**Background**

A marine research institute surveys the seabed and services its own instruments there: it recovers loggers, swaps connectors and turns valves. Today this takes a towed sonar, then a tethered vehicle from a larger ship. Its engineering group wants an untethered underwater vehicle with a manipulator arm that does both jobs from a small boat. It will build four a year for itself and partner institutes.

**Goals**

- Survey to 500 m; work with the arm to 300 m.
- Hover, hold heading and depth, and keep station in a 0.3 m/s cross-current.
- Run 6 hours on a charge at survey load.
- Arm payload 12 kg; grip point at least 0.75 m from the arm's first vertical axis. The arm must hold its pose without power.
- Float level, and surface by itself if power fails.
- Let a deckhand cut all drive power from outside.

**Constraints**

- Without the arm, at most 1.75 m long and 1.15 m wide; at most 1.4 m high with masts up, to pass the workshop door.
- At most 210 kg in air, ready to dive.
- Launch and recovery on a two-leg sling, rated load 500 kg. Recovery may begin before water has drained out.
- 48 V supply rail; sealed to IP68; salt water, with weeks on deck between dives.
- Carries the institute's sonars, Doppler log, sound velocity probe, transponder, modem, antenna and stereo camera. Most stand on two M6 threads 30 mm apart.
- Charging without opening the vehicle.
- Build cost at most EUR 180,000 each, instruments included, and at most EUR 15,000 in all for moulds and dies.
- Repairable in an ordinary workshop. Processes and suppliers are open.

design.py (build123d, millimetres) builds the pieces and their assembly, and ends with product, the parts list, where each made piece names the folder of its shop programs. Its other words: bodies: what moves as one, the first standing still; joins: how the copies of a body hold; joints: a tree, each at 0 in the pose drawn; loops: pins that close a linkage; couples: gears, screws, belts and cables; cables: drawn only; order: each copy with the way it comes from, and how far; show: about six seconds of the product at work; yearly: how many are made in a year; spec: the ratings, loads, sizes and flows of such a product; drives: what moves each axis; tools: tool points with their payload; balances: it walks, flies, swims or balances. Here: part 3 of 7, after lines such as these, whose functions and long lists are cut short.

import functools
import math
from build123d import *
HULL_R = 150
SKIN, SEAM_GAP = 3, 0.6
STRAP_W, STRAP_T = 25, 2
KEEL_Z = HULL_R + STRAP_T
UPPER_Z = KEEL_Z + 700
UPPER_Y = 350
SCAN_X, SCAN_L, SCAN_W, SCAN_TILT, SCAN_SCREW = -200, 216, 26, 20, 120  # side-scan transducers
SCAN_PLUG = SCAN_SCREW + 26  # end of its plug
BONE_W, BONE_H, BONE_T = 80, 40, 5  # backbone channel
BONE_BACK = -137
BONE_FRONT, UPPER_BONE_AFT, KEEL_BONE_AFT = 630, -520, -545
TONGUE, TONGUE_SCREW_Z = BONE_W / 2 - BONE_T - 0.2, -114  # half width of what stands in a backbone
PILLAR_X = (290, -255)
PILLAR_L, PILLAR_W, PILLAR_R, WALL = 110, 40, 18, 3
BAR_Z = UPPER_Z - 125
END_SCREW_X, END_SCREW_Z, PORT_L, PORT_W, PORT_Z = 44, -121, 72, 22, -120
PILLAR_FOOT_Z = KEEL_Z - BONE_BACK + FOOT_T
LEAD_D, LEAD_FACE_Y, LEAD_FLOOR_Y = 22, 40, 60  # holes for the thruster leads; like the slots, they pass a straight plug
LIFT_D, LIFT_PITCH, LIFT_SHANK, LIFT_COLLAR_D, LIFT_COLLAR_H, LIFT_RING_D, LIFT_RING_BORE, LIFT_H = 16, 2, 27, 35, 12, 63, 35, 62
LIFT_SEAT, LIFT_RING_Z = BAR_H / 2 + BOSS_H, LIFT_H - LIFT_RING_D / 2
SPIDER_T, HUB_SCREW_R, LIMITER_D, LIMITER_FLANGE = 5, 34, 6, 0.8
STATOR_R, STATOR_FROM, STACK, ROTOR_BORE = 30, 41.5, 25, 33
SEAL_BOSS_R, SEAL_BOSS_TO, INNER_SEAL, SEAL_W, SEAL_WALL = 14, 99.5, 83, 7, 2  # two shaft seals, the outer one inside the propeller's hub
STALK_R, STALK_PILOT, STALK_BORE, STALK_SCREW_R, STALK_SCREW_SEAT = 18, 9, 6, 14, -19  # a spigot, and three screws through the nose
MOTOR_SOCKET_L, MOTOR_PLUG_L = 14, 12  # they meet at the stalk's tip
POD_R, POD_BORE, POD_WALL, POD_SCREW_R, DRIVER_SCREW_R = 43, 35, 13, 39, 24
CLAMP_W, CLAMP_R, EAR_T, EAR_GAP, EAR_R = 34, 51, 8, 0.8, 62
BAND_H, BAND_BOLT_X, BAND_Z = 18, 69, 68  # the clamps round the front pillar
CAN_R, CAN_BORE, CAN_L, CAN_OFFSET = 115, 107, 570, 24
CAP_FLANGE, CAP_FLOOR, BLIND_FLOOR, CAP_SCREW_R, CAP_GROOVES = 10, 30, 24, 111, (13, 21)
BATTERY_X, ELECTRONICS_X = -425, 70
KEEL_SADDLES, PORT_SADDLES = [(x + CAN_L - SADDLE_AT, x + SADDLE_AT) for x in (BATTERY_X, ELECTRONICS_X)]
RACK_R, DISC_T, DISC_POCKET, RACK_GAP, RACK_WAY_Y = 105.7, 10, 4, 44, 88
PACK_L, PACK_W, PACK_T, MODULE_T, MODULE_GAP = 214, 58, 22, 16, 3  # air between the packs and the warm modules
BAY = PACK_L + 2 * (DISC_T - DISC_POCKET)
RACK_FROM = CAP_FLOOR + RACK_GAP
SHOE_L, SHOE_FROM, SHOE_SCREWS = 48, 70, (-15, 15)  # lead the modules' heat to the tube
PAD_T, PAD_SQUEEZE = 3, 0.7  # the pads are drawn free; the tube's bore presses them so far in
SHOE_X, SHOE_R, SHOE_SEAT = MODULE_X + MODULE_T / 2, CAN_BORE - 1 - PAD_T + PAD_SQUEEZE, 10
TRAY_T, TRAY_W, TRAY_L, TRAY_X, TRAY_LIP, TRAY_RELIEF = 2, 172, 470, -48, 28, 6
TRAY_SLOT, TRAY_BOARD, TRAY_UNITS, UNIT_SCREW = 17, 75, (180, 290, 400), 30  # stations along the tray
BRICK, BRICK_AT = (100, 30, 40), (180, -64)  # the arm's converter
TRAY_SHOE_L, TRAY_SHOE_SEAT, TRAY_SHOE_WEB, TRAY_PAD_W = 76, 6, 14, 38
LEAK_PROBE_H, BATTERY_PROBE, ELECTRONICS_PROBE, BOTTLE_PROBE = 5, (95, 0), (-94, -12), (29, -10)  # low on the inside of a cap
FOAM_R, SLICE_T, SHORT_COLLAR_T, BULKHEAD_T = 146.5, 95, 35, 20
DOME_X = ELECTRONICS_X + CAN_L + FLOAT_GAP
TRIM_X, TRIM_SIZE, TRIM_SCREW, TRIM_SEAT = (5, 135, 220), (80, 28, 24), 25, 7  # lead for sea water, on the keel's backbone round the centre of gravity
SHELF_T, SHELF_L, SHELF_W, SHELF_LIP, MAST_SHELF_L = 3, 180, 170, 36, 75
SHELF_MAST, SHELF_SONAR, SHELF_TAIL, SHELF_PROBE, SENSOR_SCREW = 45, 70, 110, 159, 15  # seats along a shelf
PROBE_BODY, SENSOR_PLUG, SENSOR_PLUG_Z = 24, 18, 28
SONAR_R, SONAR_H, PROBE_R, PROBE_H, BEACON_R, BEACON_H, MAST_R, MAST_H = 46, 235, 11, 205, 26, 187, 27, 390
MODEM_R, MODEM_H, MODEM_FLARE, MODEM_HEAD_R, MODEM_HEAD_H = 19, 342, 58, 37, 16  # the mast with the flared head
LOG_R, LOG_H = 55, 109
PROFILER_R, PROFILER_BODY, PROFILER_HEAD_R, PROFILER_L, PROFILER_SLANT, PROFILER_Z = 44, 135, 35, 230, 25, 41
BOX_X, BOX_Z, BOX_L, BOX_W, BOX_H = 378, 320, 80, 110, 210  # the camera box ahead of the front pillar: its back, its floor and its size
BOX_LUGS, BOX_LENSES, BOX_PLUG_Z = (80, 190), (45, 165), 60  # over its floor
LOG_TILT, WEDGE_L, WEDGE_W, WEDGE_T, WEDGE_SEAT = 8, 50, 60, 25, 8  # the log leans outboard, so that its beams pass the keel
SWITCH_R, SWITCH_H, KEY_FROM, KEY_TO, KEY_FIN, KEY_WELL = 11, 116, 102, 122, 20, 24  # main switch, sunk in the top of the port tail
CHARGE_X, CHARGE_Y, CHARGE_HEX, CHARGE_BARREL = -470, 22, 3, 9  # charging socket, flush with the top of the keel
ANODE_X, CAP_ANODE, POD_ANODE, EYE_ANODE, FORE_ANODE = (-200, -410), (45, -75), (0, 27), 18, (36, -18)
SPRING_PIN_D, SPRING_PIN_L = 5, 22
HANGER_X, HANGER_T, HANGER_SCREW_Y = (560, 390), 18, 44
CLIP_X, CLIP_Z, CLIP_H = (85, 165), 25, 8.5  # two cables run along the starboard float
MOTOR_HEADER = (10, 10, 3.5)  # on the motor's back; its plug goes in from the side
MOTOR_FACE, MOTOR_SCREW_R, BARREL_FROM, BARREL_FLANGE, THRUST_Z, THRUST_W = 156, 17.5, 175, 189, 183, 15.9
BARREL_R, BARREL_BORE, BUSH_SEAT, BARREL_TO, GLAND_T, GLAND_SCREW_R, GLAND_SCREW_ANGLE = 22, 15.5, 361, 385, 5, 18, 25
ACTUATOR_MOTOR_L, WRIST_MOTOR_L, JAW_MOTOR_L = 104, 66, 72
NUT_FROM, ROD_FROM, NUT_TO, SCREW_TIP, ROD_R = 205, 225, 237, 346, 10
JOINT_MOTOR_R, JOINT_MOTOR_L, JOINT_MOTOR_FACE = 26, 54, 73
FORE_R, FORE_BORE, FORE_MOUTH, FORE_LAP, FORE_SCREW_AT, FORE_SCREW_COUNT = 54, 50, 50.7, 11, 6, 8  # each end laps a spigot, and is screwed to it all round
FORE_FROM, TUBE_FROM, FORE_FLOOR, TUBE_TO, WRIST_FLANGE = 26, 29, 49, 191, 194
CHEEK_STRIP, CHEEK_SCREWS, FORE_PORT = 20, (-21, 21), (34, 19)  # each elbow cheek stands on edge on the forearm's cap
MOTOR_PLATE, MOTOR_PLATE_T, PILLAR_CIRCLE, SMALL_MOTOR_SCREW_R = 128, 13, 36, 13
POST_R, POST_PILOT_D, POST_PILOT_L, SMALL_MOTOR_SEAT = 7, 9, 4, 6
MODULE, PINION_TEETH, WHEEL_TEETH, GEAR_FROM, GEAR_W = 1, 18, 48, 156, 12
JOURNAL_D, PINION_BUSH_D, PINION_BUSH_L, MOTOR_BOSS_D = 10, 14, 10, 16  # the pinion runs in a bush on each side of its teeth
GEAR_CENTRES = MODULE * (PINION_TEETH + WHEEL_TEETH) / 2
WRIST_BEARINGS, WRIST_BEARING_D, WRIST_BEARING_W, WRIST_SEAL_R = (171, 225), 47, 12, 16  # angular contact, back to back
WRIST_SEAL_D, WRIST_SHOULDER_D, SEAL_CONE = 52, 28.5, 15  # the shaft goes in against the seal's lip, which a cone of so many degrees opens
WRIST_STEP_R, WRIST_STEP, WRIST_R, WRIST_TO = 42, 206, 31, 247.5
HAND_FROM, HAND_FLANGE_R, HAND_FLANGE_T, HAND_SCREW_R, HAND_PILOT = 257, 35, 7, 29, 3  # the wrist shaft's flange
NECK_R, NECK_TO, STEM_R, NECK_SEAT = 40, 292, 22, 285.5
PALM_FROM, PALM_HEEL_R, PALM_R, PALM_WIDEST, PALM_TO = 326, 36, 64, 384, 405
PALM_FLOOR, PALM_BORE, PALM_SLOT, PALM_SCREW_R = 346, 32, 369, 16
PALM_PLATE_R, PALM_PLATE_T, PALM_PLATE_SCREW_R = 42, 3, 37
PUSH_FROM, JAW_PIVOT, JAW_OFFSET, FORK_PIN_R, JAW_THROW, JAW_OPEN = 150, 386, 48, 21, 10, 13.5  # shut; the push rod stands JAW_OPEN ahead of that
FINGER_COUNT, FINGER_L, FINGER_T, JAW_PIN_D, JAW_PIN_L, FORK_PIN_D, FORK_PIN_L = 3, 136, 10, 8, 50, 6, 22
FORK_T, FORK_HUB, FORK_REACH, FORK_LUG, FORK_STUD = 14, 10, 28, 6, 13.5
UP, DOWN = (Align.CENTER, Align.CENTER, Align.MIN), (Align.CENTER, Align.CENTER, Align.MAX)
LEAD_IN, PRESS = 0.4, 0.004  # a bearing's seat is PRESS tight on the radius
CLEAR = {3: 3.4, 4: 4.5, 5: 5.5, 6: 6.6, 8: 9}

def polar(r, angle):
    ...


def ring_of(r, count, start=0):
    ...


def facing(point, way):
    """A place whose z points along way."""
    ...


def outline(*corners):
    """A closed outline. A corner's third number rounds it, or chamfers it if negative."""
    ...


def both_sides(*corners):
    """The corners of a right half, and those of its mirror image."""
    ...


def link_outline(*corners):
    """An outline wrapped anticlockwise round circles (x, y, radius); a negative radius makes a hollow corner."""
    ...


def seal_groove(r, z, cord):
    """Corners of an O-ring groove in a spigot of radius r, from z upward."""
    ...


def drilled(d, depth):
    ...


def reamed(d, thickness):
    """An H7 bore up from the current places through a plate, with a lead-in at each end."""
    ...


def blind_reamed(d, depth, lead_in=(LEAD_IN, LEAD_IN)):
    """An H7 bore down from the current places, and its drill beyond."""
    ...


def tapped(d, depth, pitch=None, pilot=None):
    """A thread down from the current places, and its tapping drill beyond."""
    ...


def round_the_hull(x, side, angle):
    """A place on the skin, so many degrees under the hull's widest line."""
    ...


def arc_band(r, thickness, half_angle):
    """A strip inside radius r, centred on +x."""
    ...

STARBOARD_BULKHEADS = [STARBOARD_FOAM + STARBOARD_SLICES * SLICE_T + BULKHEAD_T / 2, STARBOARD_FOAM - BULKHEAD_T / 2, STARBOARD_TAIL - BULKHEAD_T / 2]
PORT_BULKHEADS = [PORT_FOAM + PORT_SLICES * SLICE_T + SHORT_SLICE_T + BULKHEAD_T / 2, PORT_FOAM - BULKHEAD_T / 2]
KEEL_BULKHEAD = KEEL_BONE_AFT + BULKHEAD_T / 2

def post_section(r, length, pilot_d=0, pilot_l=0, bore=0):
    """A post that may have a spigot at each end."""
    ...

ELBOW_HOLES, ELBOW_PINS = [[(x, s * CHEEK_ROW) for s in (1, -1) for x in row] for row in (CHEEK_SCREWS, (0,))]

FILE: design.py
def round_the_forearm(r, z, start):
    """Places of one end's screws, at radius r."""
    return [facing((x, y, z), (x, y, 0)) for x, y in ring_of(r, FORE_SCREW_COUNT, start)]


FORE_SCREW_ROWS, FORE_LAP_R = ((TUBE_FROM + FORE_SCREW_AT, 0), (TUBE_TO - FORE_SCREW_AT, 180 / FORE_SCREW_COUNT)), FORE_MOUTH - 0.05


def forearm_cap_section():
    spigot, lap = FORE_BORE - 0.05, TUBE_FROM + FORE_LAP
    return outline((0, FORE_FROM), (FORE_R, FORE_FROM, -0.8), (FORE_R, TUBE_FROM), (FORE_LAP_R, TUBE_FROM), (FORE_LAP_R, lap - 0.7), (spigot, lap), *seal_groove(spigot, lap + 3, 2), (spigot, FORE_FLOOR, -0.5), (0, FORE_FLOOR))


def make_forearm_cap():
    back = lambda points: [facing((x, y, FORE_FROM), (0, 0, -1)) for x, y in points]
    with BuildPart() as cap:
        revolve(Plane.XZ * forearm_cap_section(), Axis.Z)
        with Locations(*round_the_forearm(FORE_LAP_R, *FORE_SCREW_ROWS[0])):
            tapped(4, 7.5)
        with Locations(*back(ELBOW_HOLES)):
            tapped(6, 12)
        with Locations(*back(ELBOW_PINS)):
            drilled(SPRING_PIN_D, SPRING_PIN_L / 2 + 1)
        with Locations(*back([FORE_PORT])):
            tapped(10, 11, 1, FORE_FLOOR - FORE_FROM)
        with Locations(*back([FORE_ANODE])):
            tapped(4, 7.5)
    return cap.part


def forearm_tube_section():
    """The mouths are wider than the seal bore, so that the O-rings pass the screw holes freely."""
    end = [(FORE_BORE, FORE_LAP + 2.2), (FORE_MOUTH, FORE_LAP + 0.2), (FORE_MOUTH, 0, -0.3), (FORE_R, 0)]
    return outline(*[(r, TUBE_FROM + z, *size) for r, z, *size in end], *[(r, TUBE_TO - z, *size) for r, z, *size in reversed(end)])


def make_forearm_tube():
    with BuildPart() as tube:
        revolve(Plane.XZ * forearm_tube_section(), Axis.Z)
        with Locations(*[place for row in FORE_SCREW_ROWS for place in round_the_forearm(FORE_R, *row)]):
            drilled(CLEAR[4], FORE_R - FORE_BORE)
    return tube.part


WRIST_FLOOR, BEARINGS_TO = WRIST_BEARINGS[0], WRIST_BEARINGS[1] + WRIST_BEARING_W
MOTOR_POSTS, HAND_SCREWS, PALM_SCREWS = ring_of(PILLAR_CIRCLE, 3, 60), ring_of(HAND_SCREW_R, 4, 45), ring_of(PALM_SCREW_R, 4, 45)
WRIST_SEAL_FLOOR = WRIST_TO - SEAL_W - SEAL_WALL  # a support washer lies here, and backs the seal right up to the shaft
MOTOR_POST = (POST_R, WRIST_FLOOR - MOTOR_PLATE - MOTOR_PLATE_T, POST_PILOT_D, POST_PILOT_L, CLEAR[5])


def wrist_housing_section():
    spigot, seat, (rear, front), lap = FORE_BORE - 0.05, WRIST_BEARING_D / 2 - PRESS, WRIST_BEARINGS, TUBE_TO - FORE_LAP
    return outline((seat, rear, -0.5), (spigot, rear, -0.5), *seal_groove(spigot, rear + 3.3, 2), (spigot, lap), (FORE_LAP_R, lap + 0.7), (FORE_LAP_R, TUBE_TO), (FORE_R, TUBE_TO), (FORE_R, WRIST_FLANGE, -0.8),
                   (WRIST_STEP_R, WRIST_FLANGE, 1), (WRIST_STEP_R, WRIST_STEP, -3), (WRIST_R, WRIST_STEP, 2), (WRIST_R, WRIST_TO, -0.8), (WRIST_SEAL_D / 2, WRIST_TO, -0.5), (WRIST_SEAL_D / 2, WRIST_SEAL_FLOOR),
                   (seat, WRIST_SEAL_FLOOR, -0.5), (seat, front), (20.5, front), (20.5, rear + WRIST_BEARING_W), (seat, rear + WRIST_BEARING_W))


def make_wrist_housing():
    with BuildPart() as housing:
        revolve(Plane.XZ * wrist_housing_section(), Axis.Z)
        with Locations(*round_the_forearm(FORE_LAP_R, *FORE_SCREW_ROWS[1])):
            tapped(4, 7.5)
        with Locations(*[facing((x, y, WRIST_FLOOR), (0, 0, -1)) for x, y in MOTOR_POSTS]):
            blind_reamed(POST_PILOT_D, POST_PILOT_L + 0.5)
            tapped(5, 19)
        with Locations(facing((GEAR_CENTRES, 0, WRIST_FLOOR), (0, 0, -1))):
            blind_reamed(PINION_BUSH_D, PINION_BUSH_L)
    return housing.part


def make_motor_post():
    with BuildPart() as tube:
        revolve(Plane.XZ * post_section(*MOTOR_POST), Axis.Z)
    return tube.part


SMALL_MOTOR_SCREWS = [(centre + x, y) for centre in (0, GEAR_CENTRES) for x, y in ring_of(SMALL_MOTOR_SCREW_R, 4, 45)]


def make_motor_plate():
    """One bore centres both the wrist motor and the pinion's rear bush; the posts' spigots locate the plate on the housing."""
    with BuildPart() as plate:
        Cylinder(FORE_BORE - 1.5, MOTOR_PLATE_T, align=UP)
        with Locations((0, 0), (GEAR_CENTRES, 0)):
            reamed(MOTOR_BOSS_D, MOTOR_PLATE_T)
        with Locations(*[(x, y, MOTOR_PLATE_T) for x, y in SMALL_MOTOR_SCREWS]):
            CounterBoreHole(CLEAR[3] / 2, 3, MOTOR_PLATE_T - SMALL_MOTOR_SEAT)
        with Locations(*[(x, y, MOTOR_PLATE_T) for x, y in MOTOR_POSTS]):
            blind_reamed(POST_PILOT_D, POST_PILOT_L + 0.5)
            drilled(CLEAR[5], MOTOR_PLATE_T)
    return plate.part


KEY_Z, KEY_SEAT, KEY_TOP, BACKLASH, WHEEL_BORE = GEAR_FROM + 6.5, 10.5, 15, 0.06, 25.04
WRIST_THREAD = (GEAR_FROM - 12, GEAR_FROM - 2)  # M25 x 1.5 for the nut that preloads the bearings
CONE_TO = BEARINGS_TO + (WRIST_SEAL_R - WRIST_SHOULDER_D / 2) / math.tan(math.radians(SEAL_CONE))
KEYS = [Rot(0, 0, turn) * Plane((KEY_SEAT, 0, KEY_Z), x_dir=(0, 0, 1), z_dir=(1, 0, 0)).location for turn in (0, 180)]


def wrist_shaft_section():
    (end, relief), seat = WRIST_THREAD, 12.5 + PRESS
    return outline((8.05, end, -0.5), (12.5, end, -1), (12.5, relief), (11.4, relief), (11.4, relief + 3), (seat, relief + 3), (seat, BEARINGS_TO), (WRIST_SHOULDER_D / 2, BEARINGS_TO), (WRIST_SEAL_R, CONE_TO),
                   (WRIST_SEAL_R, HAND_FROM - HAND_FLANGE_T), (HAND_FLANGE_R - 0.03, HAND_FROM - HAND_FLANGE_T, -0.5), (HAND_FLANGE_R - 0.03, HAND_FROM, -0.5), (12, HAND_FROM, -0.5), (12, HAND_FROM - 6), (8.05, HAND_FROM - 6))


def make_wrist_shaft():
    with BuildPart() as shaft:
        revolve(Plane.XZ * wrist_shaft_section(), Axis.Z)
        with BuildSketch(*KEYS):
            SlotOverall(10, 4)  # keyways for DIN 6885 A 4 x 4 x 10
        extrude(amount=4, mode=Mode.SUBTRACT)
        with Locations(*[(x, y, HAND_FROM) for x, y in HAND_SCREWS]):
            drilled(5, HAND_FLANGE_T)
    return shaft.part


def teeth(count):
    """An involute spur gear's outline, 20 degrees, with a tooth on +x."""
    pitch = MODULE * count / 2
    base, root, tip = pitch * math.cos(math.radians(20)), pitch - 1.25 * MODULE, pitch + MODULE
    involute = lambda r: math.tan(math.acos(min(base / r, 1))) - math.acos(min(base / r, 1))
    half = lambda r: math.degrees((math.pi * MODULE / 2 - BACKLASH) / (2 * pitch) + involute(pitch) - involute(r))
    start = max(base, root)
    with BuildSketch() as gear:
        with BuildLine():
            for k in range(count):
                middle, step = k * 360 / count, 360 / count
                for side in (-1, 1):
                    ThreePointArc(*[polar(r, middle + side * half(r)) for r in (start, (start + tip) / 2, tip)])
                    if start > root:
                        Line(polar(root, middle + side * half(root)), polar(start, middle + side * half(root)))
                Line(polar(tip, middle - half(tip)), polar(tip, middle + half(tip)))
                Line(polar(root, middle + half(root)), polar(root, middle + step - half(root)))
        make_face()
    return gear.sketch


def wrist_wheel_section():
    return outline((WHEEL_BORE / 2, 0, -0.3), (MODULE * (WHEEL_TEETH / 2 + 1), 0), (MODULE * (WHEEL_TEETH / 2 + 1), GEAR_W), (WHEEL_BORE / 2, GEAR_W, -0.3))


def wheel_keyways():
    with BuildSketch() as keyways:
        RectangleRounded(2 * KEY_TOP, 4, 0.5)
    return keyways.sketch


def make_wrist_wheel():
    """Wheel and pinion are hardened and run in grease: their flanks bear 1100 MPa, and carry 720 at the wrist's peak. Two keys share its torque, at 77 MPa."""
    with BuildPart() as wheel:
        revolve(Plane.XZ * wrist_wheel_section(), Axis.Z)
        extrude(teeth(WHEEL_TEETH), GEAR_W, dir=(0, 0, 1), mode=Mode.INTERSECT)
        extrude(wheel_keyways(), GEAR_W, mode=Mode.SUBTRACT)
    return wheel.part


PINION_HUB, PINION_LOCK = 7.5, -9
PINION_ENDS = (MOTOR_PLATE + 5.5 - GEAR_FROM, WRIST_FLOOR + PINION_BUSH_L - 1 - GEAR_FROM)
PINION_SHOULDERS = (MOTOR_PLATE + MOTOR_PLATE_T + 0.2 - GEAR_FROM, WRIST_FLOOR - 0.2 - GEAR_FROM)


def wrist_pinion_section():
    """z = 0 is the back of the teeth. The motor's shaft ends in the narrow part of the bore, and carries torque only."""
    tip, journal, (rear, front), (back, ahead) = MODULE * (PINION_TEETH / 2 + 1), JOURNAL_D / 2 - 0.02, PINION_ENDS, PINION_SHOULDERS
    return outline((2.5, rear), (journal, rear, -0.5), (journal, back), (PINION_HUB, back, -0.3), (PINION_HUB, 0), (tip, 0), (tip, GEAR_W), (PINION_HUB, GEAR_W), (PINION_HUB, ahead, -0.3),
                   (journal, ahead), (journal, front, -0.5), (3.25, front), (3.25, -3), (2.5, -3))


def pinion_bore():
    """Fits the motor's 6 mm shaft and its flat."""
    with BuildSketch() as bore:
        Circle(3.02)
        split(bisect_by=Plane.YZ.offset(2.52), keep=Keep.BOTTOM)
    return bore.sketch


def make_wrist_pinion():
    with BuildPart() as pinion:
        revolve(Plane.XZ * wrist_pinion_section(), Axis.Z)
        extrude(teeth(PINION_TEETH), 3 * GEAR_W, both=True, mode=Mode.INTERSECT)
        extrude(pinion_bore(), 3 * GEAR_W, both=True, mode=Mode.SUBTRACT)
        with Locations(facing((PINION_HUB, 0, PINION_LOCK), (1, 0, 0))):
            drilled(3, PINION_HUB)
    return pinion.part


FORK_FROM, FINGER_ANGLES = JAW_PIVOT - JAW_THROW - FORK_T / 2, [k * 360 / FINGER_COUNT for k in range(FINGER_COUNT)]


def push_rod_section():
    return outline((0, PUSH_FROM), (7.98, PUSH_FROM, -0.8), (7.98, FORK_FROM, -0.8), (4.2, FORK_FROM), (4.2, FORK_FROM + 2), (5, FORK_FROM + 2), (5, FORK_FROM + FORK_STUD, -0.7), (0, FORK_FROM + FORK_STUD))


def make_push_rod():
    with BuildPart() as rod:
        revolve(Plane.XZ * push_rod_section(), Axis.Z)
        with Locations(facing((0, 0, PUSH_FROM), (0, 0, -1))):
            tapped(10, 2 * JAW_THROW + 14, 1)
    return rod.part


FORK_GAP, FORK_HALF = FINGER_T / 2 + 0.3, FINGER_T / 2 + 0.3 + FORK_LUG
FORK_LOCK = facing((FORK_HUB, 0, FORK_T / 2), (1, 0, 0))  # a set screw on the push rod's stud


def make_jaw_fork():
    """Three forks on one hub; each holds the pin that runs in a finger's slot."""
    arm = [(FORK_HALF / math.tan(math.radians(60)), -FORK_HALF, 3.2), (FORK_REACH, -FORK_HALF, -1), (FORK_REACH, -FORK_GAP), (FORK_HUB, -FORK_GAP, 2.7), (FORK_HUB, FORK_GAP, 2.7), (FORK_REACH, FORK_GAP), (FORK_REACH, FORK_HALF, -1)]
    corners = [(*tuple(Vector(x, y).rotate(Axis.Z, angle))[:2], *size) for angle in FINGER_ANGLES for x, y, *size in arm]
    with BuildPart() as fork:
        extrude(outline(*corners), FORK_T, dir=(0, 0, 1))
        Hole(10 / 2)
        with PolarLocations(FORK_PIN_R, FINGER_COUNT), Locations(facing((0, FORK_HALF, FORK_T / 2), (0, 1, 0))):
            drilled(FORK_PIN_D, 2 * FORK_HALF)
        with Locations(FORK_LOCK):
            drilled(4, FORK_HUB)
    return fork.part


def hand_neck_section():
    """Pilots on the wrist shaft's flange, and keeps the push rod's seal in."""
    start, end = HAND_FROM - HAND_PILOT, PALM_FROM + HAND_PILOT
    return outline((8.5, HAND_FROM), (HAND_FLANGE_R, HAND_FROM), (HAND_FLANGE_R, start, -0.5), (NECK_R, start, -1), (NECK_R, NECK_TO, -2), (STEM_R - 0.03, NECK_TO, 2), (STEM_R - 0.03, end, -0.5), (8.5, end))

def make_hand_neck():
    with BuildPart() as neck:
        revolve(Plane.XZ * hand_neck_section(), Axis.Z)
        with Locations(*[(x, y, NECK_TO) for x, y in HAND_SCREWS]):
            CounterBoreHole(CLEAR[5] / 2, 4.75, NECK_TO - NECK_SEAT)
        with Locations(*[(x, y, PALM_FROM + HAND_PILOT) for x, y in PALM_SCREWS]):
            tapped(5, 15)
    return neck.part


def palm_section():
    """Its narrow bore guides the push rod."""
    seat = PALM_FROM + HAND_PILOT
    return outline((8.05, seat), (STEM_R, seat), (STEM_R, PALM_FROM, -0.5), (PALM_HEEL_R, PALM_FROM, 3), (PALM_R, PALM_WIDEST, 10), (PALM_R, PALM_TO, -5), (PALM_BORE, PALM_TO, -0.5), (PALM_BORE, PALM_FLOOR), (8.05, PALM_FLOOR))


PALM_GAP, PALM_PLATE_SCREWS = FINGER_T / 2 + 1.3, ring_of(PALM_PLATE_SCREW_R, FINGER_COUNT, 180 / FINGER_COUNT)  # a slot takes a finger and its bushes' flanges


def make_palm():
    with BuildPart() as palm:
        revolve(Plane.XZ * palm_section(), Axis.Z)
        with Locations((0, 0, PALM_SLOT)), PolarLocations(PALM_R, FINGER_COUNT):
            Box(2 * PALM_R - PALM_BORE, 2 * PALM_GAP, PALM_TO - PALM_SLOT, align=UP, mode=Mode.SUBTRACT)
        with PolarLocations(JAW_OFFSET, FINGER_COUNT), Locations(facing((0, PALM_R, JAW_PIVOT), (0, 1, 0))):
            drilled(JAW_PIN_D, 2 * PALM_R)
        with Locations(*[(x, y, PALM_FLOOR) for x, y in PALM_SCREWS]):
            drilled(CLEAR[5], PALM_FLOOR - PALM_FROM)
        with Locations(*[(x, y, PALM_TO) for x, y in PALM_PLATE_SCREWS]):
            tapped(4, 9)
    return palm.part


def make_palm_plate():
    with BuildPart() as plate:
        Cylinder(PALM_PLATE_R, PALM_PLATE_T, align=UP)
        with Locations(*PALM_PLATE_SCREWS):
            Hole(CLEAR[4] / 2)
    return plate.part


JAW_LEVER = JAW_OFFSET - FORK_PIN_R


def make_finger():
    """Shut, and measured from its pivot; the hand's axis lies JAW_OFFSET below, where the three tips meet."""
    lever, tip = Vector(-JAW_THROW, -JAW_LEVER), 4.5
    far, near = lever * 1.02, lever.normalized() * (JAW_LEVER - 0.5)
    with BuildPart() as finger:
        with BuildSketch():
            add(link_outline((0, 0, 12), (far.X, far.Y, 6.5), (16, -11.5, -8), (46, -101, -102), (FINGER_L, tip + FINGER_T / 3 - JAW_OFFSET, tip), (41, -98, 114)))
            with Locations(Location((far + near) / 2, math.degrees(math.atan2(lever.Y, lever.X)))):
                SlotCenterToCenter((far - near).length, FORK_PIN_D + 0.1, mode=Mode.SUBTRACT)  # for the fork's pin
        extrude(amount=FINGER_T, dir=(0, 0, 1))
        reamed(JAW_PIN_D + 2, FINGER_T)
    return finger.part


# Standard parts

HEADS = {3: (5.5, 2.5), 4: (7, 3), 5: (8.5, 4), 6: (10, 5), 8: (13, 6)}  # head's diameter, key
BUTTONS = {4: 7.6, 5: 9.5, 8: 14}  # head's diameter
NUTS = {6: (10, 5.2, 7), 8: (13, 6.8, 9.2)}  # across flats, plain height, locking height


def hexagon(flats, z, height, mode=Mode.ADD):
    extrude(hexagon_sketch(flats, z), height, dir=(0, 0, 1), mode=mode)


def hexagon_sketch(flats, z):
    return Pos(0, 0, z) * outline(*ring_of(flats / math.sqrt(3), 6))


def turned(*corners):
    revolve(Plane.XZ * outline(*corners), Axis.Z)


def solid_of(*corners):
    with BuildPart() as part:
        turned(*corners)
    return part.part


@functools.cache
def make_cap_screw(d, length):
    head, key = HEADS[d]
    with BuildPart() as screw:
        turned((0, -length), (d / 2, -length, -0.1 * d), (d / 2, 0), (head / 2, 0), (head / 2, d, -0.1 * d), (0, d))
        hexagon(key, 0.45 * d, d, Mode.SUBTRACT)
    return screw.part


@functools.cache
def make_button_screw(d, length):
    r = BUTTONS[d] / 2
    with BuildPart() as screw:
        turned((0, -length), (d / 2, -length, -0.1 * d), (d / 2, 0), (r, 0), (r, 0.1 * d), (0.8 * r, 0.37 * d), (0.38 * d, 0.55 * d), (0, 0.55 * d))
        hexagon(0.6 * d, 0.15 * d, d, Mode.SUBTRACT)
    return screw.part


def make_hexagon_bolt(length):
    with BuildPart() as bolt:
        hexagon(NUTS[6][0], 0, 4)
        turned((0, -length), (3, -length, -0.6), (3, 0), (0, 0))
    return bolt.part


def make_set_screw(d, length):
    with BuildPart() as screw:
        turned((0, -length), (d / 2, -length, -0.12 * d), (d / 2, 0), (0, 0))
        hexagon(d / 2, -0.4 * length, length, Mode.SUBTRACT)
    return screw.part


@functools.cache
def make_lock_nut(d):
    flats, plain, tall = NUTS[d]
    with BuildPart() as nut:
        hexagon(flats, 0, plain)
        turned((0, plain), (0.47 * flats, plain), (0.4 * flats, tall), (0, tall))
        Hole(d / 2)
    return nut.part


def make_small_nut():
    with BuildPart() as nut:
        hexagon(5.5, 0, 2.4)
        Hole(1.5)
    return nut.part


def make_cap_nut():
    with BuildPart() as nut:
        hexagon(13, 0, 6.4)
        turned((0, 6.4), (6.15, 6.4), (6.15, 14, 6), (0, 14))
        Cylinder(4, 9.6, align=UP, mode=Mode.SUBTRACT)
    return nut.part


@functools.cache
def make_washer(bore, d, thick):
    return solid_of((bore / 2, 0), (d / 2, 0), (d / 2, thick), (bore / 2, thick))


def make_rod(d, length):
    return solid_of((0, -length), (d / 2, -length, -0.1 * d), (d / 2, 0, -0.1 * d), (0, 0))


def make_dowel(d, length):
    return solid_of((0, 0), (d / 2, 0, -0.1 * d), (d / 2, length, -0.1 * d), (0, length))


def make_spring_pin(d, length):
    with BuildPart() as pin:
        turned((0.3 * d, 0), (d / 2, 0, -0.5), (d / 2, length, -0.5), (0.3 * d, length))
        Box(d, 0.8, length, align=(Align.MIN, Align.CENTER, Align.MIN), mode=Mode.SUBTRACT)
    return pin.part


def make_limiter():
    """A flanged sleeve that takes a screw's force through plastic."""
    r = CLEAR[4] / 2
    return solid_of((r, -SPIDER_T), (LIMITER_D / 2, -SPIDER_T), (LIMITER_D / 2, 0), (4.5, 0), (4.5, LIMITER_FLANGE), (r, LIMITER_FLANGE))


def make_o_ring(bore, cord):
    with BuildPart() as ring:
        Torus((bore + cord) / 2, cord / 2)
    return ring.part


def make_bearing(bore, d, width):
    """Inner and outer ring."""
    split = bore / 2 + 0.16 * (d - bore)
    return solid_of((bore / 2, 0), (split, 0), (split, width), (bore / 2, width)), solid_of((split + 0.05, 0.3), (d / 2 - 0.16 * (d - bore), 0.3), (d / 2 - 0.16 * (d - bore), 0), (d / 2, 0), (d / 2, width),
                                                                                          (d / 2 - 0.16 * (d - bore), width), (d / 2 - 0.16 * (d - bore), width - 0.3), (split + 0.05, width - 0.3))


def make_bush(bore, d, length, flange, thick=1):
    return solid_of((bore / 2 + 0.02, thick - length), (d / 2, thick - length, -0.5), (d / 2, 0), (flange / 2, 0), (flange / 2, thick), (bore / 2 + 0.02, thick))


def make_sintered_bush(d):
    return solid_of((JOURNAL_D / 2, 0, -0.2), (d / 2, 0, -0.3), (d / 2, PINION_BUSH_L, -0.3), (JOURNAL_D / 2, PINION_BUSH_L, -0.2))


def make_lip_seal(bore, d, width):
    """A U-section whose lips open to +z, toward the sea."""
    r, w = bore / 2, (d - bore) / 2
    return solid_of((r + 0.1 * w, 0), (r + w, 0), (r + w, width), (r + 0.75 * w, width), (r + 0.6 * w, 0.5 * width), (r + 0.4 * w, 0.5 * width), (r + 0.3 * w, width), (r + 0.1 * w, width), (r - 0.02, 0.8 * width))


def make_circlip(groove, thick, wide):
    with BuildPart() as clip:
        with BuildSketch():
            with Locations((0, 0.2 * wide)):
                Circle(groove / 2 + 0.8 * wide)
            with Locations((0, -groove / 2 - 0.3 * wide)):
                RectangleRounded(4.2 * wide, 2.4 * wide, 0.5 * wide)
            Circle(groove / 2, mode=Mode.SUBTRACT)
            Rectangle(1.3 * wide, groove, align=(Align.CENTER, Align.MAX), mode=Mode.SUBTRACT)
            with Locations(*[(s * 1.4 * wide, -groove / 2 - 0.7 * wide) for s in (-1, 1)]):
                Circle(0.35 * wide, mode=Mode.SUBTRACT)
        extrude(amount=thick)
    return clip.part


def make_standoff(d, length):
    with BuildPart() as standoff:
        hexagon(HEADS[d][0], 0, length)
        Cylinder(d / 2, 2 * d, align=DOWN)
        with Locations((0, 0, length)):
            drilled(d, 2.5 * d)
    return standoff.part


def make_key():
    with BuildPart() as key:
        with BuildSketch():
            SlotOverall(10, 4)
        extrude(amount=4)
    return key.part


def make_eye_bolt():
    r, collar, wire_r = LIFT_D / 2, LIFT_COLLAR_D / 2, (LIFT_RING_D - LIFT_RING_BORE) / 4
    with BuildPart() as bolt:
        turned((0, -LIFT_SHANK), (r, -LIFT_SHANK, -1.2), (r, 0), (collar, 0), (collar, 0.45 * LIFT_COLLAR_H), (4, LIFT_COLLAR_H), (0, LIFT_COLLAR_H))
        with Locations(Location((0, 0, LIFT_RING_Z), (90, 0, 0))):
            Torus(LIFT_RING_D / 2 - wire_r, wire_r)
    return bolt.part


def make_grommet():
    """Slit, so that it goes round a lead that is already through."""
    r = LEAD_D / 2
    with BuildPart() as grommet:
        turned((4, 2), (r + 2.5, 2, 1), (r + 2.5, 0), (r, 0), (r, -WALL), (r + 1, -WALL), (r - 0.5, -WALL - 2.5), (4, -WALL - 2.5))
        Box(LEAD_D, 0.4, LEAD_D, align=(Align.MIN, Align.CENTER, Align.CENTER), mode=Mode.SUBTRACT)
    return grommet.part


def make_liner(length, width, depth):
    """Lines a slot from z = 0 down, with a lip on each face. It is slit, and goes in after the leads."""
    with BuildPart() as liner:
        with BuildSketch():
            SlotOverall(length, width)
        extrude(amount=-depth)
        with BuildSketch(Plane.XY, Plane.XY.offset(-depth - 1)):
            SlotOverall(length + 2, width + 2)
        extrude(amount=1)
        with BuildSketch():
            SlotOverall(length - 2, width - 2)
        extrude(amount=depth + 1, both=True, mode=Mode.SUBTRACT)
        Box(length, 0.4, 3 * depth, align=(Align.MIN, Align.CENTER, Align.CENTER), mode=Mode.SUBTRACT)
    return liner.part


def make_cable_clip():
    """Holds two 6 mm cables that run along x, 8 apart."""
    with BuildPart() as clip:
        Box(20, 24, 1.5, align=UP)
        with BuildSketch(Plane.YZ):
            with Locations((0, 6.5)):
                RectangleRounded(17.4, 13, 3)
            with Locations((0, CLIP_H)):
                SlotOverall(14.4, 6.4, mode=Mode.SUBTRACT)
        extrude(amount=5, both=True)
    return clip.part


def make_trim_weight():
    with BuildPart() as weight:
        add(block_unit(TRIM_SIZE, 4))
        with Locations(*[(x, 0, TRIM_SIZE[2]) for x in (-TRIM_SCREW, TRIM_SCREW)]):
            CounterBoreHole(CLEAR[5] / 2, 5, TRIM_SIZE[2] - TRIM_SEAT)
    return weight.part


def make_heat_pad(half_angle, length):
    with BuildPart() as pad:
        extrude(arc_band(SHOE_R + PAD_T, PAD_T, half_angle), length, dir=(0, 0, 1))
    return pad.part


def make_hull_strap():
    with BuildPart() as strap:
        turned((HULL_R, -STRAP_W / 2), (HULL_R + STRAP_T, -STRAP_W / 2), (HULL_R + STRAP_T, STRAP_W / 2), (HULL_R, STRAP_W / 2))
        with Locations((HULL_R + 3.5, 0, 0)):
            Box(6, 36, STRAP_W + 5)  # buckle
    return strap.part


def make_anode(r, seat, screw):
    with BuildPart() as anode:
        turned((CLEAR[screw] / 2, 0), (r, 0), (r - 2, seat + 4, 2), (screw + 0.5, seat + 4), (screw + 0.5, seat), (CLEAR[screw] / 2, seat))
    return anode.part


def make_leak_probe():
    return solid_of((0, 0), (4, 0), (4, LEAK_PROBE_H, 1), (0, LEAK_PROBE_H))


# Wet connectors: the seat is z = 0, the plug comes from +z
SOCKET_HEX, SOCKET_BARREL, PLUG_END, BOOT_Z, BOOT_END, STUD_END = 6, 16, 50, 22, 28, 9


def make_socket():
    with BuildPart() as socket:
        hexagon(16, 0, SOCKET_HEX)
        turned((0, -STUD_END), (5, -STUD_END, -0.6), (5, SOCKET_HEX), (6, SOCKET_HEX), (6, SOCKET_BARREL), (4, SOCKET_BARREL), (4, SOCKET_HEX + 2), (0, SOCKET_HEX + 2))
        with Locations((3.6, 0, SOCKET_HEX + 2)):
            Box(1.4, 1.5, 7, align=UP)  # key
    return socket.part


def plug_sleeve():
    return [(6, SOCKET_HEX), (9, SOCKET_HEX, -0.5), (9, SOCKET_BARREL + 2, -0.5), (7, SOCKET_BARREL + 2)]


def make_plug():
    return solid_of(*plug_sleeve(), (7, 34), (5, PLUG_END), (0, PLUG_END), (0, SOCKET_BARREL), (6, SOCKET_BARREL))


TRUNK_STUD, TRUNK_BARREL = 12, 10  # the trunk's connectors are a size up


def make_trunk_socket():
    with BuildPart() as socket:
        hexagon(22, 0, SOCKET_HEX)
        turned((0, -TRUNK_STUD), (8, -TRUNK_STUD, -0.9), (8, SOCKET_HEX), (TRUNK_BARREL, SOCKET_HEX), (TRUNK_BARREL, SOCKET_BARREL), (8, SOCKET_BARREL), (8, SOCKET_HEX + 2), (0, SOCKET_HEX + 2))
        with Locations((7.6, 0, SOCKET_HEX + 2)):
            Box(1.4, 2, 7, align=UP)  # key
    return socket.part


def make_trunk_plug():
    """The moulded plug, and its locking sleeve, which is put on once the plug is through the frame."""
    r = TRUNK_BARREL
    plug = solid_of((0, SOCKET_BARREL), (r - 0.1, SOCKET_BARREL), (r - 0.1, 34), (6.5, PLUG_END), (0, PLUG_END))
    return plug, solid_of((r, SOCKET_HEX), (r + 3, SOCKET_HEX, -0.5), (r + 3, SOCKET_BARREL + 6, -0.5), (r - 0.1, SOCKET_BARREL + 6), (r - 0.1, SOCKET_BARREL + 1), (r, SOCKET_BARREL + 1))


def make_motor_connector():
    """Socket and plug; they meet at z = 0."""
    r = STALK_BORE - 0.05
    socket = solid_of((0, -MOTOR_SOCKET_L), (r, -MOTOR_SOCKET_L, -0.5), (r, 0), (4.5, 0, -0.5), (4.5, -6), (0, -6))
    return socket, solid_of((0, -6), (4.4, -6, -0.5), (4.4, 0), (r, 0), (r, MOTOR_PLUG_L, -0.5), (0, MOTOR_PLUG_L))


def make_angle_plug():
    with BuildPart() as plug:
        turned(*plug_sleeve(), (7, BOOT_Z + 6, 3), (0, BOOT_Z + 6), (0, SOCKET_BARREL), (6, SOCKET_BARREL))
        with Locations(facing((0, 0, BOOT_Z), (1, 0, 0))):
            Cone(5.5, 4.5, BOOT_END, align=UP)
    return plug.part


def make_blanking_plug():
    with BuildPart() as plug:
        hexagon(16, 0, SOCKET_HEX)
        Cylinder(5, STUD_END, align=DOWN)
    return plug.part


def make_relief_valve():
    with BuildPart() as valve:
        add(make_blanking_plug())
        turned((0, SOCKET_HEX), (7, SOCKET_HEX), (7, SOCKET_BARREL, -1), (0, SOCKET_BARREL))
    return valve.part


def make_charging_socket():
    with BuildPart() as socket:
        hexagon(16, 0, CHARGE_HEX)
        turned((0, -STUD_END), (5, -STUD_END, -0.6), (5, CHARGE_HEX), (6, CHARGE_HEX), (6, CHARGE_BARREL), (4, CHARGE_BARREL), (4, CHARGE_HEX), (0, CHARGE_HEX))
        with Locations((3.6, 0, CHARGE_HEX)):
            Box(1.4, 1.5, 5, align=UP)  # key
    return socket.part


def make_charging_cap():
    with BuildPart() as cap:
        turned((6, CHARGE_HEX), (10, CHARGE_HEX), (10, CHARGE_BARREL + 3, 1), (0, CHARGE_BARREL + 3), (0, CHARGE_BARREL + 0.5), (6, CHARGE_BARREL + 0.5))
        with PolarLocations(11, 8):
            Cylinder(2, 2 * CHARGE_BARREL, align=UP, mode=Mode.SUBTRACT)
    return cap.part


# Motors


def make_stator():
    with BuildPart() as stator:
        turned((21, 0), (STATOR_R - 0.03, 0), (STATOR_R - 0.03, STACK), (21, STACK))
        with PolarLocations(21, 18):
            Box(2.4, 1.2, STACK, align=UP, mode=Mode.SUBTRACT)
    return stator.part


def make_winding():
    with BuildPart() as coils:
        for z, way in ((0, -1), (STACK, 1)):
            turned((22.3, z), (STATOR_R - 2, z), (STATOR_R - 2, z + 4 * way, -1.2), (22.3, z + 4 * way, -1.2))
    return coils.part


def make_rotor():
    with BuildPart() as rotor:
        turned((ROTOR_BORE / 2, -2), (20.4, -2), (20.4, STACK + 2), (ROTOR_BORE / 2, STACK + 2))
        with Locations((0, 0, -2)), PolarLocations(20.4, 20):
            Box(4, 0.5, STACK + 4, align=UP, mode=Mode.SUBTRACT)
    return rotor.part


def make_thruster_drive():
    with BuildPart() as drive:
        with Locations(*ring_of(DRIVER_SCREW_R, 2)):
            Cylinder(3, 10, align=UP)
        with Locations((0, 0, 10)):
            Cylinder(POD_BORE - 3, 2, align=UP)
        with Locations((0, 0, 12)):
            Box(30, 12, 9, align=UP)  # terminals
            with Locations((0, 19), (0, -19)):
                Cylinder(8, 22, align=UP)  # link capacitors
        with Locations(*ring_of(DRIVER_SCREW_R, 2)):
            Hole(CLEAR[3] / 2)
    return drive.part


def gear_motor_case(r, gearbox, length, boss, shaft, screw_r, screw):
    with BuildPart() as case:
        turned((0, -length), (r - 1, -length, -1), (r - 1, -gearbox), (r, -gearbox), (r, 0, -0.5), (boss, 0), (boss, 2), (shaft + 0.05, 2), (shaft + 0.05, -10), (0, -10))
        with Locations(*ring_of(screw_r, 4, 45)):
            drilled(screw, 2 * screw + 1)
    return case.part


def gear_motor_shaft(r, length, flat):
    with BuildPart() as shaft:
        turned((0, -10), (r, -10), (r, length, -0.5), (0, length))
        with Locations((r, 0, length)):
            Box(2 * flat, 2 * r, 2 * (length - 5), mode=Mode.SUBTRACT)
    return shaft.part


def make_actuator_motor():
    with BuildPart() as case:
        add(gear_motor_case(21, 55, ACTUATOR_MOTOR_L, 12.5, 4, MOTOR_SCREW_R, 4))
        with Locations((0, 0, -ACTUATOR_MOTOR_L)):
            Box(*MOTOR_HEADER, align=DOWN)
    return case.part, gear_motor_shaft(4, 24, 1)


def make_joint_motor():
    r, length = JOINT_MOTOR_R, JOINT_MOTOR_L
    with BuildPart() as case:
        turned((0, -length), (r - 4, -length, -1), (r - 4, 5 - length), (r, 5 - length, -0.5), (r, 0, -0.5), (12.5, 0), (12.5, 2), (4.05, 2), (4.05, -10), (0, -10))
        with Locations(*ring_of(MOTOR_SCREW_R, 4, 45)):
            drilled(4, 9)
        with Locations((0, 0, -length)):
            Box(*MOTOR_HEADER, align=DOWN)
    return case.part, gear_motor_shaft(4, 24, 1)


def make_wrist_motor():
    return gear_motor_case(16, 44, WRIST_MOTOR_L, MOTOR_BOSS_D / 2 - 0.02, 3, SMALL_MOTOR_SCREW_R, 3), gear_motor_shaft(3, 24, 0.5)


SPINDLE_L = PUSH_FROM + 2 * JAW_THROW + 12 - MOTOR_PLATE


def make_jaw_motor():
    with BuildPart() as case:
        add(gear_motor_case(16, 50, JAW_MOTOR_L, MOTOR_BOSS_D / 2 - 0.02, 5, SMALL_MOTOR_SCREW_R, 3))
        with Locations((0, 0, -10)):
            Cylinder(9.05, 6.05, align=UP, mode=Mode.SUBTRACT)  # thrust bearing
    return case.part, solid_of((0, -10), (9, -10), (9, -4), (5, -4), (5, SPINDLE_L, -0.6), (0, SPINDLE_L))


def make_lead_screw(face, bearing, nut_from, rod_from, nut_to, tip):
    """The screw, whose end fits the motor's flatted shaft, and its nut. At the shut length the nut seats on the screw's collar: this is the stop that the joint is zeroed on."""
    start, collar = face + 7, bearing + THRUST_W
    with BuildPart() as screw:
        turned((0, start), (7.5, start, -0.8), (7.5, collar), (10, collar), (10, nut_from), (6, nut_from), (6, tip, -1), (0, tip))
        with BuildSketch(Plane.XY.offset(start)):
            Circle(4.02)
            split(bisect_by=Plane.YZ.offset(3.02), keep=Keep.BOTTOM)
        extrude(amount=18, mode=Mode.SUBTRACT)
    with BuildPart() as nut:
        turned((6.05, nut_from), (BARREL_BORE - 0.15, nut_from, -1), (BARREL_BORE - 0.15, nut_to, -1), (ROD_R, nut_to), (ROD_R, rod_from), (6.05, rod_from))
        with Locations(facing((BARREL_BORE, 0, (rod_from + nut_to) / 2), (1, 0, 0))):
            drilled(4, BARREL_BORE)
    return screw.part, nut.part


def make_bearing_nut(bore, d, height):
    """z = 0 is the face that bears."""
    r, slotted = d / 2, height - 2.6
    with BuildPart() as nut:
        turned((bore / 2, 0), (r - 1.5, 0), (r, -1), (r, -slotted), (r - 1.7, -slotted), (r - 1.7, -height, -0.8), (bore / 2, -height))
        with PolarLocations(r, 4):
            Box(3, 4, slotted, align=DOWN, mode=Mode.SUBTRACT)
    return nut.part


# Batteries, computers and sensors


def block_unit(size, r):
    with BuildPart() as unit:
        with BuildSketch():
            RectangleRounded(*size[:2], r)
        extrude(amount=size[2])
    return unit.part


def make_battery_pack():
    return block_unit((PACK_T, PACK_W, PACK_L), 3.2)


MODULE_SCREWS = [SHOE_FROM + SHOE_L / 2 + z for z in SHOE_SCREWS]


def make_rack_module():
    """Its cooling face is +x."""
    with BuildPart() as module:
        add(block_unit((MODULE_T, PACK_W, PACK_L), 3.2))
        with Locations(*[facing((MODULE_T / 2, 0, z), (1, 0, 0)) for z in MODULE_SCREWS]):
            drilled(4, 8)
    return module.part


def tray_unit(length, width, height, decks):
    """Cards stacked over a base plate that is screwed on from below."""
    with BuildPart() as unit:
        Box(length, width, 10, align=UP)
        Box(length - 16, width - 16, height, align=UP)
        for k in range(1, decks + 1):
            with Locations((0, 0, 10 + k * (height - 10) / decks)):
                Box(length, width, 2, align=DOWN)
        with Locations(*[facing((u, u, 0), (0, 0, -1)) for u in (-UNIT_SCREW, UNIT_SCREW)]):
            drilled(4, 9)
    return unit.part


def make_computer():
    return tray_unit(96, 90, 80, 4)


def make_attitude_unit():
    return tray_unit(90, 90, 70, 1)


def make_arm_converter():
    with BuildPart() as brick:
        Box(*BRICK, align=UP)
        with Locations(*[facing((u, 0, 0), (0, 0, -1)) for u in (-UNIT_SCREW, UNIT_SCREW)]):
            drilled(4, 9)
    return brick.part


SENSOR_HOLES, LOG_HOLES = [(0, -SENSOR_SCREW), (0, SENSOR_SCREW)], [(-SENSOR_SCREW, 0), (SENSOR_SCREW, 0)]


def sensor(*section, holes=SENSOR_HOLES):
    """A round instrument on z = 0, with two M6 threads in its base and a plug on its side."""
    with BuildPart() as unit:
        turned((0, 0), *section)
        with Locations(facing((0, 0, SENSOR_PLUG_Z), (0, 1, 0))):
            Cylinder(8, section[0][0] + SENSOR_PLUG, align=UP)
        with Locations(*[facing((x, y, 0), (0, 0, -1)) for x, y in holes]):
            drilled(6, 14)
    return unit.part


def make_scanning_sonar():
    return sensor((SONAR_R, 0), (SONAR_R, 110), (SONAR_R - 1, 110), (SONAR_R - 1, 114), (SONAR_R, 114), (SONAR_R, SONAR_H, 8), (0, SONAR_H))


def make_probe():
    return sensor((PROBE_BODY, 0), (PROBE_BODY, 110, -6), (PROBE_R, 110), (PROBE_R, PROBE_H, 6), (0, PROBE_H))


def make_transponder():
    return sensor((BEACON_R, 0), (BEACON_R, BEACON_H, 5), (0, BEACON_H))


def make_acoustic_modem():
    """A slim mast that flares out into the transducer's head."""
    head = MODEM_H - MODEM_HEAD_H
    return sensor((PROBE_BODY, 0), (PROBE_BODY, 110, -4), (MODEM_R, 110), (MODEM_R, head - MODEM_FLARE, 150), (MODEM_R + 6, head - 12, 25), (MODEM_HEAD_R, head, 2), (MODEM_HEAD_R, MODEM_H, 7), (0, MODEM_H))


def make_antenna():
    return sensor((MAST_R, 0), (MAST_R, MAST_H, 14), (0, MAST_H))


def make_magnet_switch():
    return sensor((PROBE_BODY, 0), (PROBE_BODY, 45, -6), (SWITCH_R, 45), (SWITCH_R, SWITCH_H, 2), (0, SWITCH_H))


def make_magnet_key():
    """A cap that its magnet holds on the switch; it pulls straight off by its fin."""
    r = SWITCH_R + 0.1
    with BuildPart() as key:
        turned((r, KEY_FROM, -1), (r + 4, KEY_FROM), (r + 4, KEY_TO, 2), (0, KEY_TO), (0, SWITCH_H), (r, SWITCH_H))
        extrude(Plane.XZ * outline(*both_sides((r, KEY_TO - 1), (r, KEY_TO + KEY_FIN, 6))), 2.5, both=True)
    return key.part


def make_doppler_log():
    with BuildPart() as log:
        add(sensor((LOG_R, 0), (LOG_R, LOG_H - 18), (14, LOG_H), (0, LOG_H), holes=LOG_HOLES))
        for angle in range(45, 360, 90):
            with Locations(Rot(0, 0, angle) * Pos(34, 0, LOG_H - 8.8) * Rot(0, 23.7, 0)):
                Cylinder(16, 4)  # four beams
    return log.part


def make_profiler():
    """Only its head looks out of the tail; the face slants with the tail, and looks aft and down."""
    end = PROFILER_L + PROFILER_HEAD_R
    with BuildPart() as sonar:
        add(sensor((PROFILER_R, 0), (PROFILER_R, PROFILER_BODY, -8), (PROFILER_HEAD_R, PROFILER_BODY), (PROFILER_HEAD_R, end), (0, end)))
        split(bisect_by=Plane(Pos(0, 0, PROFILER_L) * Rot(0, PROFILER_SLANT, 0)), keep=Keep.BOTTOM)
        fillet(sonar.edges().filter_by(GeomType.ELLIPSE), 4)
    return sonar.part


def make_side_scan():
    """z = 0 is the outside of the skin."""
    with BuildPart() as bar:
        with BuildSketch(Plane.XY.offset(-20)):
            RectangleRounded(SCAN_L, SCAN_W, 5)
        extrude(amount=20)
        with BuildSketch(Plane.XY.offset(-20)):
            RectangleRounded(2 * SCAN_SCREW + 16, 12, 3)
        extrude(amount=20 - SKIN - 0.12)
        with Locations(facing((SCAN_PLUG, 0, -13), (1, 0, 0))):
            Cylinder(5.5, SCAN_PLUG - SCAN_SCREW - 6, align=DOWN)  # plug
        with Locations((SCAN_SCREW, 0, -SKIN), (-SCAN_SCREW, 0, -SKIN)):
            drilled(4, 13)
    return bar.part


BOX_BOLT_X = PILLAR_X[0] + BAND_BOLT_X - BOX_X  # its lugs lie in line with the pillar clamps' front ears


def make_camera():
    """A stereo camera in an upright box, measured from the foot of its back."""
    with BuildPart() as camera:
        with BuildSketch(), Locations((BOX_L / 2, 0)):
            RectangleRounded(BOX_L, BOX_W, 8)
        extrude(amount=BOX_H)
        chamfer(camera.edges().group_by(Axis.Z)[0] + camera.edges().group_by(Axis.Z)[-1], 2)
        with Locations(*[facing((BOX_L, 0, z), (1, 0, 0)) for z in BOX_LENSES]):
            drilled(52, 1.5)
            drilled(40, 4)  # windows
        with Locations(facing((BOX_L - 22, -BOX_W / 2, BOX_PLUG_Z), (0, -1, 0))):
            Cylinder(8, SENSOR_PLUG, align=UP)
        with BuildSketch(Plane.XZ):
            with Locations(*[(BOX_BOLT_X / 2, z) for z in BOX_LUGS]):
                RectangleRounded(18 - BOX_BOLT_X, 24, 4)
            with Locations(*[(BOX_BOLT_X, z) for z in BOX_LUGS]):
                Circle(6 / 2, mode=Mode.SUBTRACT)
        extrude(amount=EAR_T, both=True)
    return camera.part


# Places

ALONG = Plane((0, 0, 0), x_dir=(0, 0, 1), z_dir=(1, 0, 0)).location  # z forward, x up
ACROSS = Plane.YZ.location  # a plate that stands across a hull
UPRIGHT = Rot(90, 0, 0)  # a plate that stands lengthwise; its thickness runs to starboard
FLIP = Rot(180, 0, 0)
STARBOARD, PORT, KEEL = Pos(0, -UPPER_Y, UPPER_Z), Pos(0, UPPER_Y, UPPER_Z), Pos(0, 0, KEEL_Z) * FLIP
HULLS = [STARBOARD, PORT, KEEL]
BARS = [Pos(PILLAR_X[0], 0, BAR_Z), Pos(PILLAR_X[1], 0, BAR_Z) * Rot(0, 0, 180)]  # x points away from the middle
BULKHEADS = [*[STARBOARD * Pos(x, 0, 0) for x in STARBOARD_BULKHEADS], *[PORT * Pos(x, 0, 0) for x in PORT_BULKHEADS], KEEL * Pos(KEEL_BULKHEAD, 0, 0)]
SADDLES = [*[KEEL * Pos(x, 0, 0) for x in KEEL_SADDLES], *[PORT * Pos(x, 0, 0) for x in PORT_SADDLES]]
HANGERS = [KEEL * Pos(x, 0, 0) for x in HANGER_X]
SHELVES = [BULKHEADS[k] * Rot(0, 0, turn) * Pos(BULKHEAD_T / 2, 0, 0) for k, turn in ((0, 0), (2, 0), (2, 180), (4, 180), (1, 180))]
SENSORS = [SHELVES[0] * Pos(SHELF_SONAR, 0, 0), SHELVES[1] * Pos(SHELF_PROBE, 0, 0), SHELVES[2] * Pos(SHELF_TAIL, 0, 0), SHELVES[3] * Pos(SHELF_MAST, 0, 0), SHELVES[3] * Pos(SHELF_TAIL, 0, 0), SHELVES[4] * Pos(SHELF_MAST, 0, 0)]
LOG = SHELVES[3] * Pos(SHELF_PROBE, 0, -SHELF_T) * FLIP * Rot(-LOG_TILT, 0, 0) * Pos(0, 0, WEDGE_T)
PROFILER = KEEL * Plane((KEEL_BONE_AFT, 0, PROFILER_Z), x_dir=(0, 0, 1), z_dir=(-1, 0, 0)).location
CAMERA = Pos(BOX_X, 0, BOX_Z)
SIDE_SCANS = [Pos(0, 0, KEEL_Z) * round_the_hull(SCAN_X, side, SCAN_TILT) for side in (-1, 1)]
BATTERY, ELECTRONICS = KEEL * Pos(BATTERY_X, 0, CAN_OFFSET) * ALONG, PORT * Pos(ELECTRONICS_X, 0, CAN_OFFSET) * ALONG
HOUSINGS = [BATTERY, ELECTRONICS]
CHARGING = KEEL * Pos(CHARGE_X, -CHARGE_Y, BONE_BACK) * FLIP
CAPS = [h * end for h in HOUSINGS for end in (Pos(), Pos(0, 0, CAN_L) * FLIP)]
BAYS = [BATTERY * Pos(0, 0, RACK_FROM + k * BAY) for k in range(2)]
MODULES = [bay * Rot(0, 0, turn) * Pos(0, 0, DISC_T - DISC_POCKET) for turn in (180, 0) for bay in BAYS]  # two controllers above; the rack's weight lies on the two converters' pads
POWER = BAYS[0] * FLIP
DOME = PORT * Pos(DOME_X, 0, 0) * ALONG
TRIMS = [KEEL * Plane((x, side * BONE_W / 2, TONGUE_SCREW_Z), x_dir=(1, 0, 0), z_dir=(0, side, 0)).location for side in (1, -1) for x in TRIM_X]
RISERS = [Pos(x, 0, PILLAR_FOOT_Z) for x in PILLAR_X]
CABLE_PORTS = [hull * Plane((x, side * (BONE_W / 2 - BONE_T), PORT_Z), x_dir=(1, 0, 0), z_dir=(0, -side, 0)).location for hull, side in ((STARBOARD, 1), (PORT, -1)) for x in PILLAR_X]
TRAY = ELECTRONICS * Plane((TRAY_X, 0, CAP_FLOOR), x_dir=(0, 0, 1), z_dir=(1, 0, 0)).location
FUSES = TRAY * Pos(TRAY_BOARD, 0, TRAY_T) * Rot(0, 0, 90)
COOLED = [(TRAY_UNITS[0], 0), (TRAY_UNITS[1], 0), BRICK_AT]
TRAY_SHOES = [TRAY * Plane((x - TRAY_SHOE_L / 2, y, 0), x_dir=(0, -1, 0), z_dir=(1, 0, 0)).location for x, y in COOLED]
TRAY_PADS = [ELECTRONICS * Pos(0, 0, CAP_FLOOR + x - TRAY_SHOE_L / 2) * Rot(0, 0, 180 + math.degrees(math.asin(y / (SHOE_R - 2)))) for x, y in COOLED]


def thruster(origin, axis, stalk):
    return Plane(origin, x_dir=stalk, z_dir=axis).location


THRUSTER_NAMES = ["starboard surge", "port surge", "sway", "fore heave", "aft heave"]
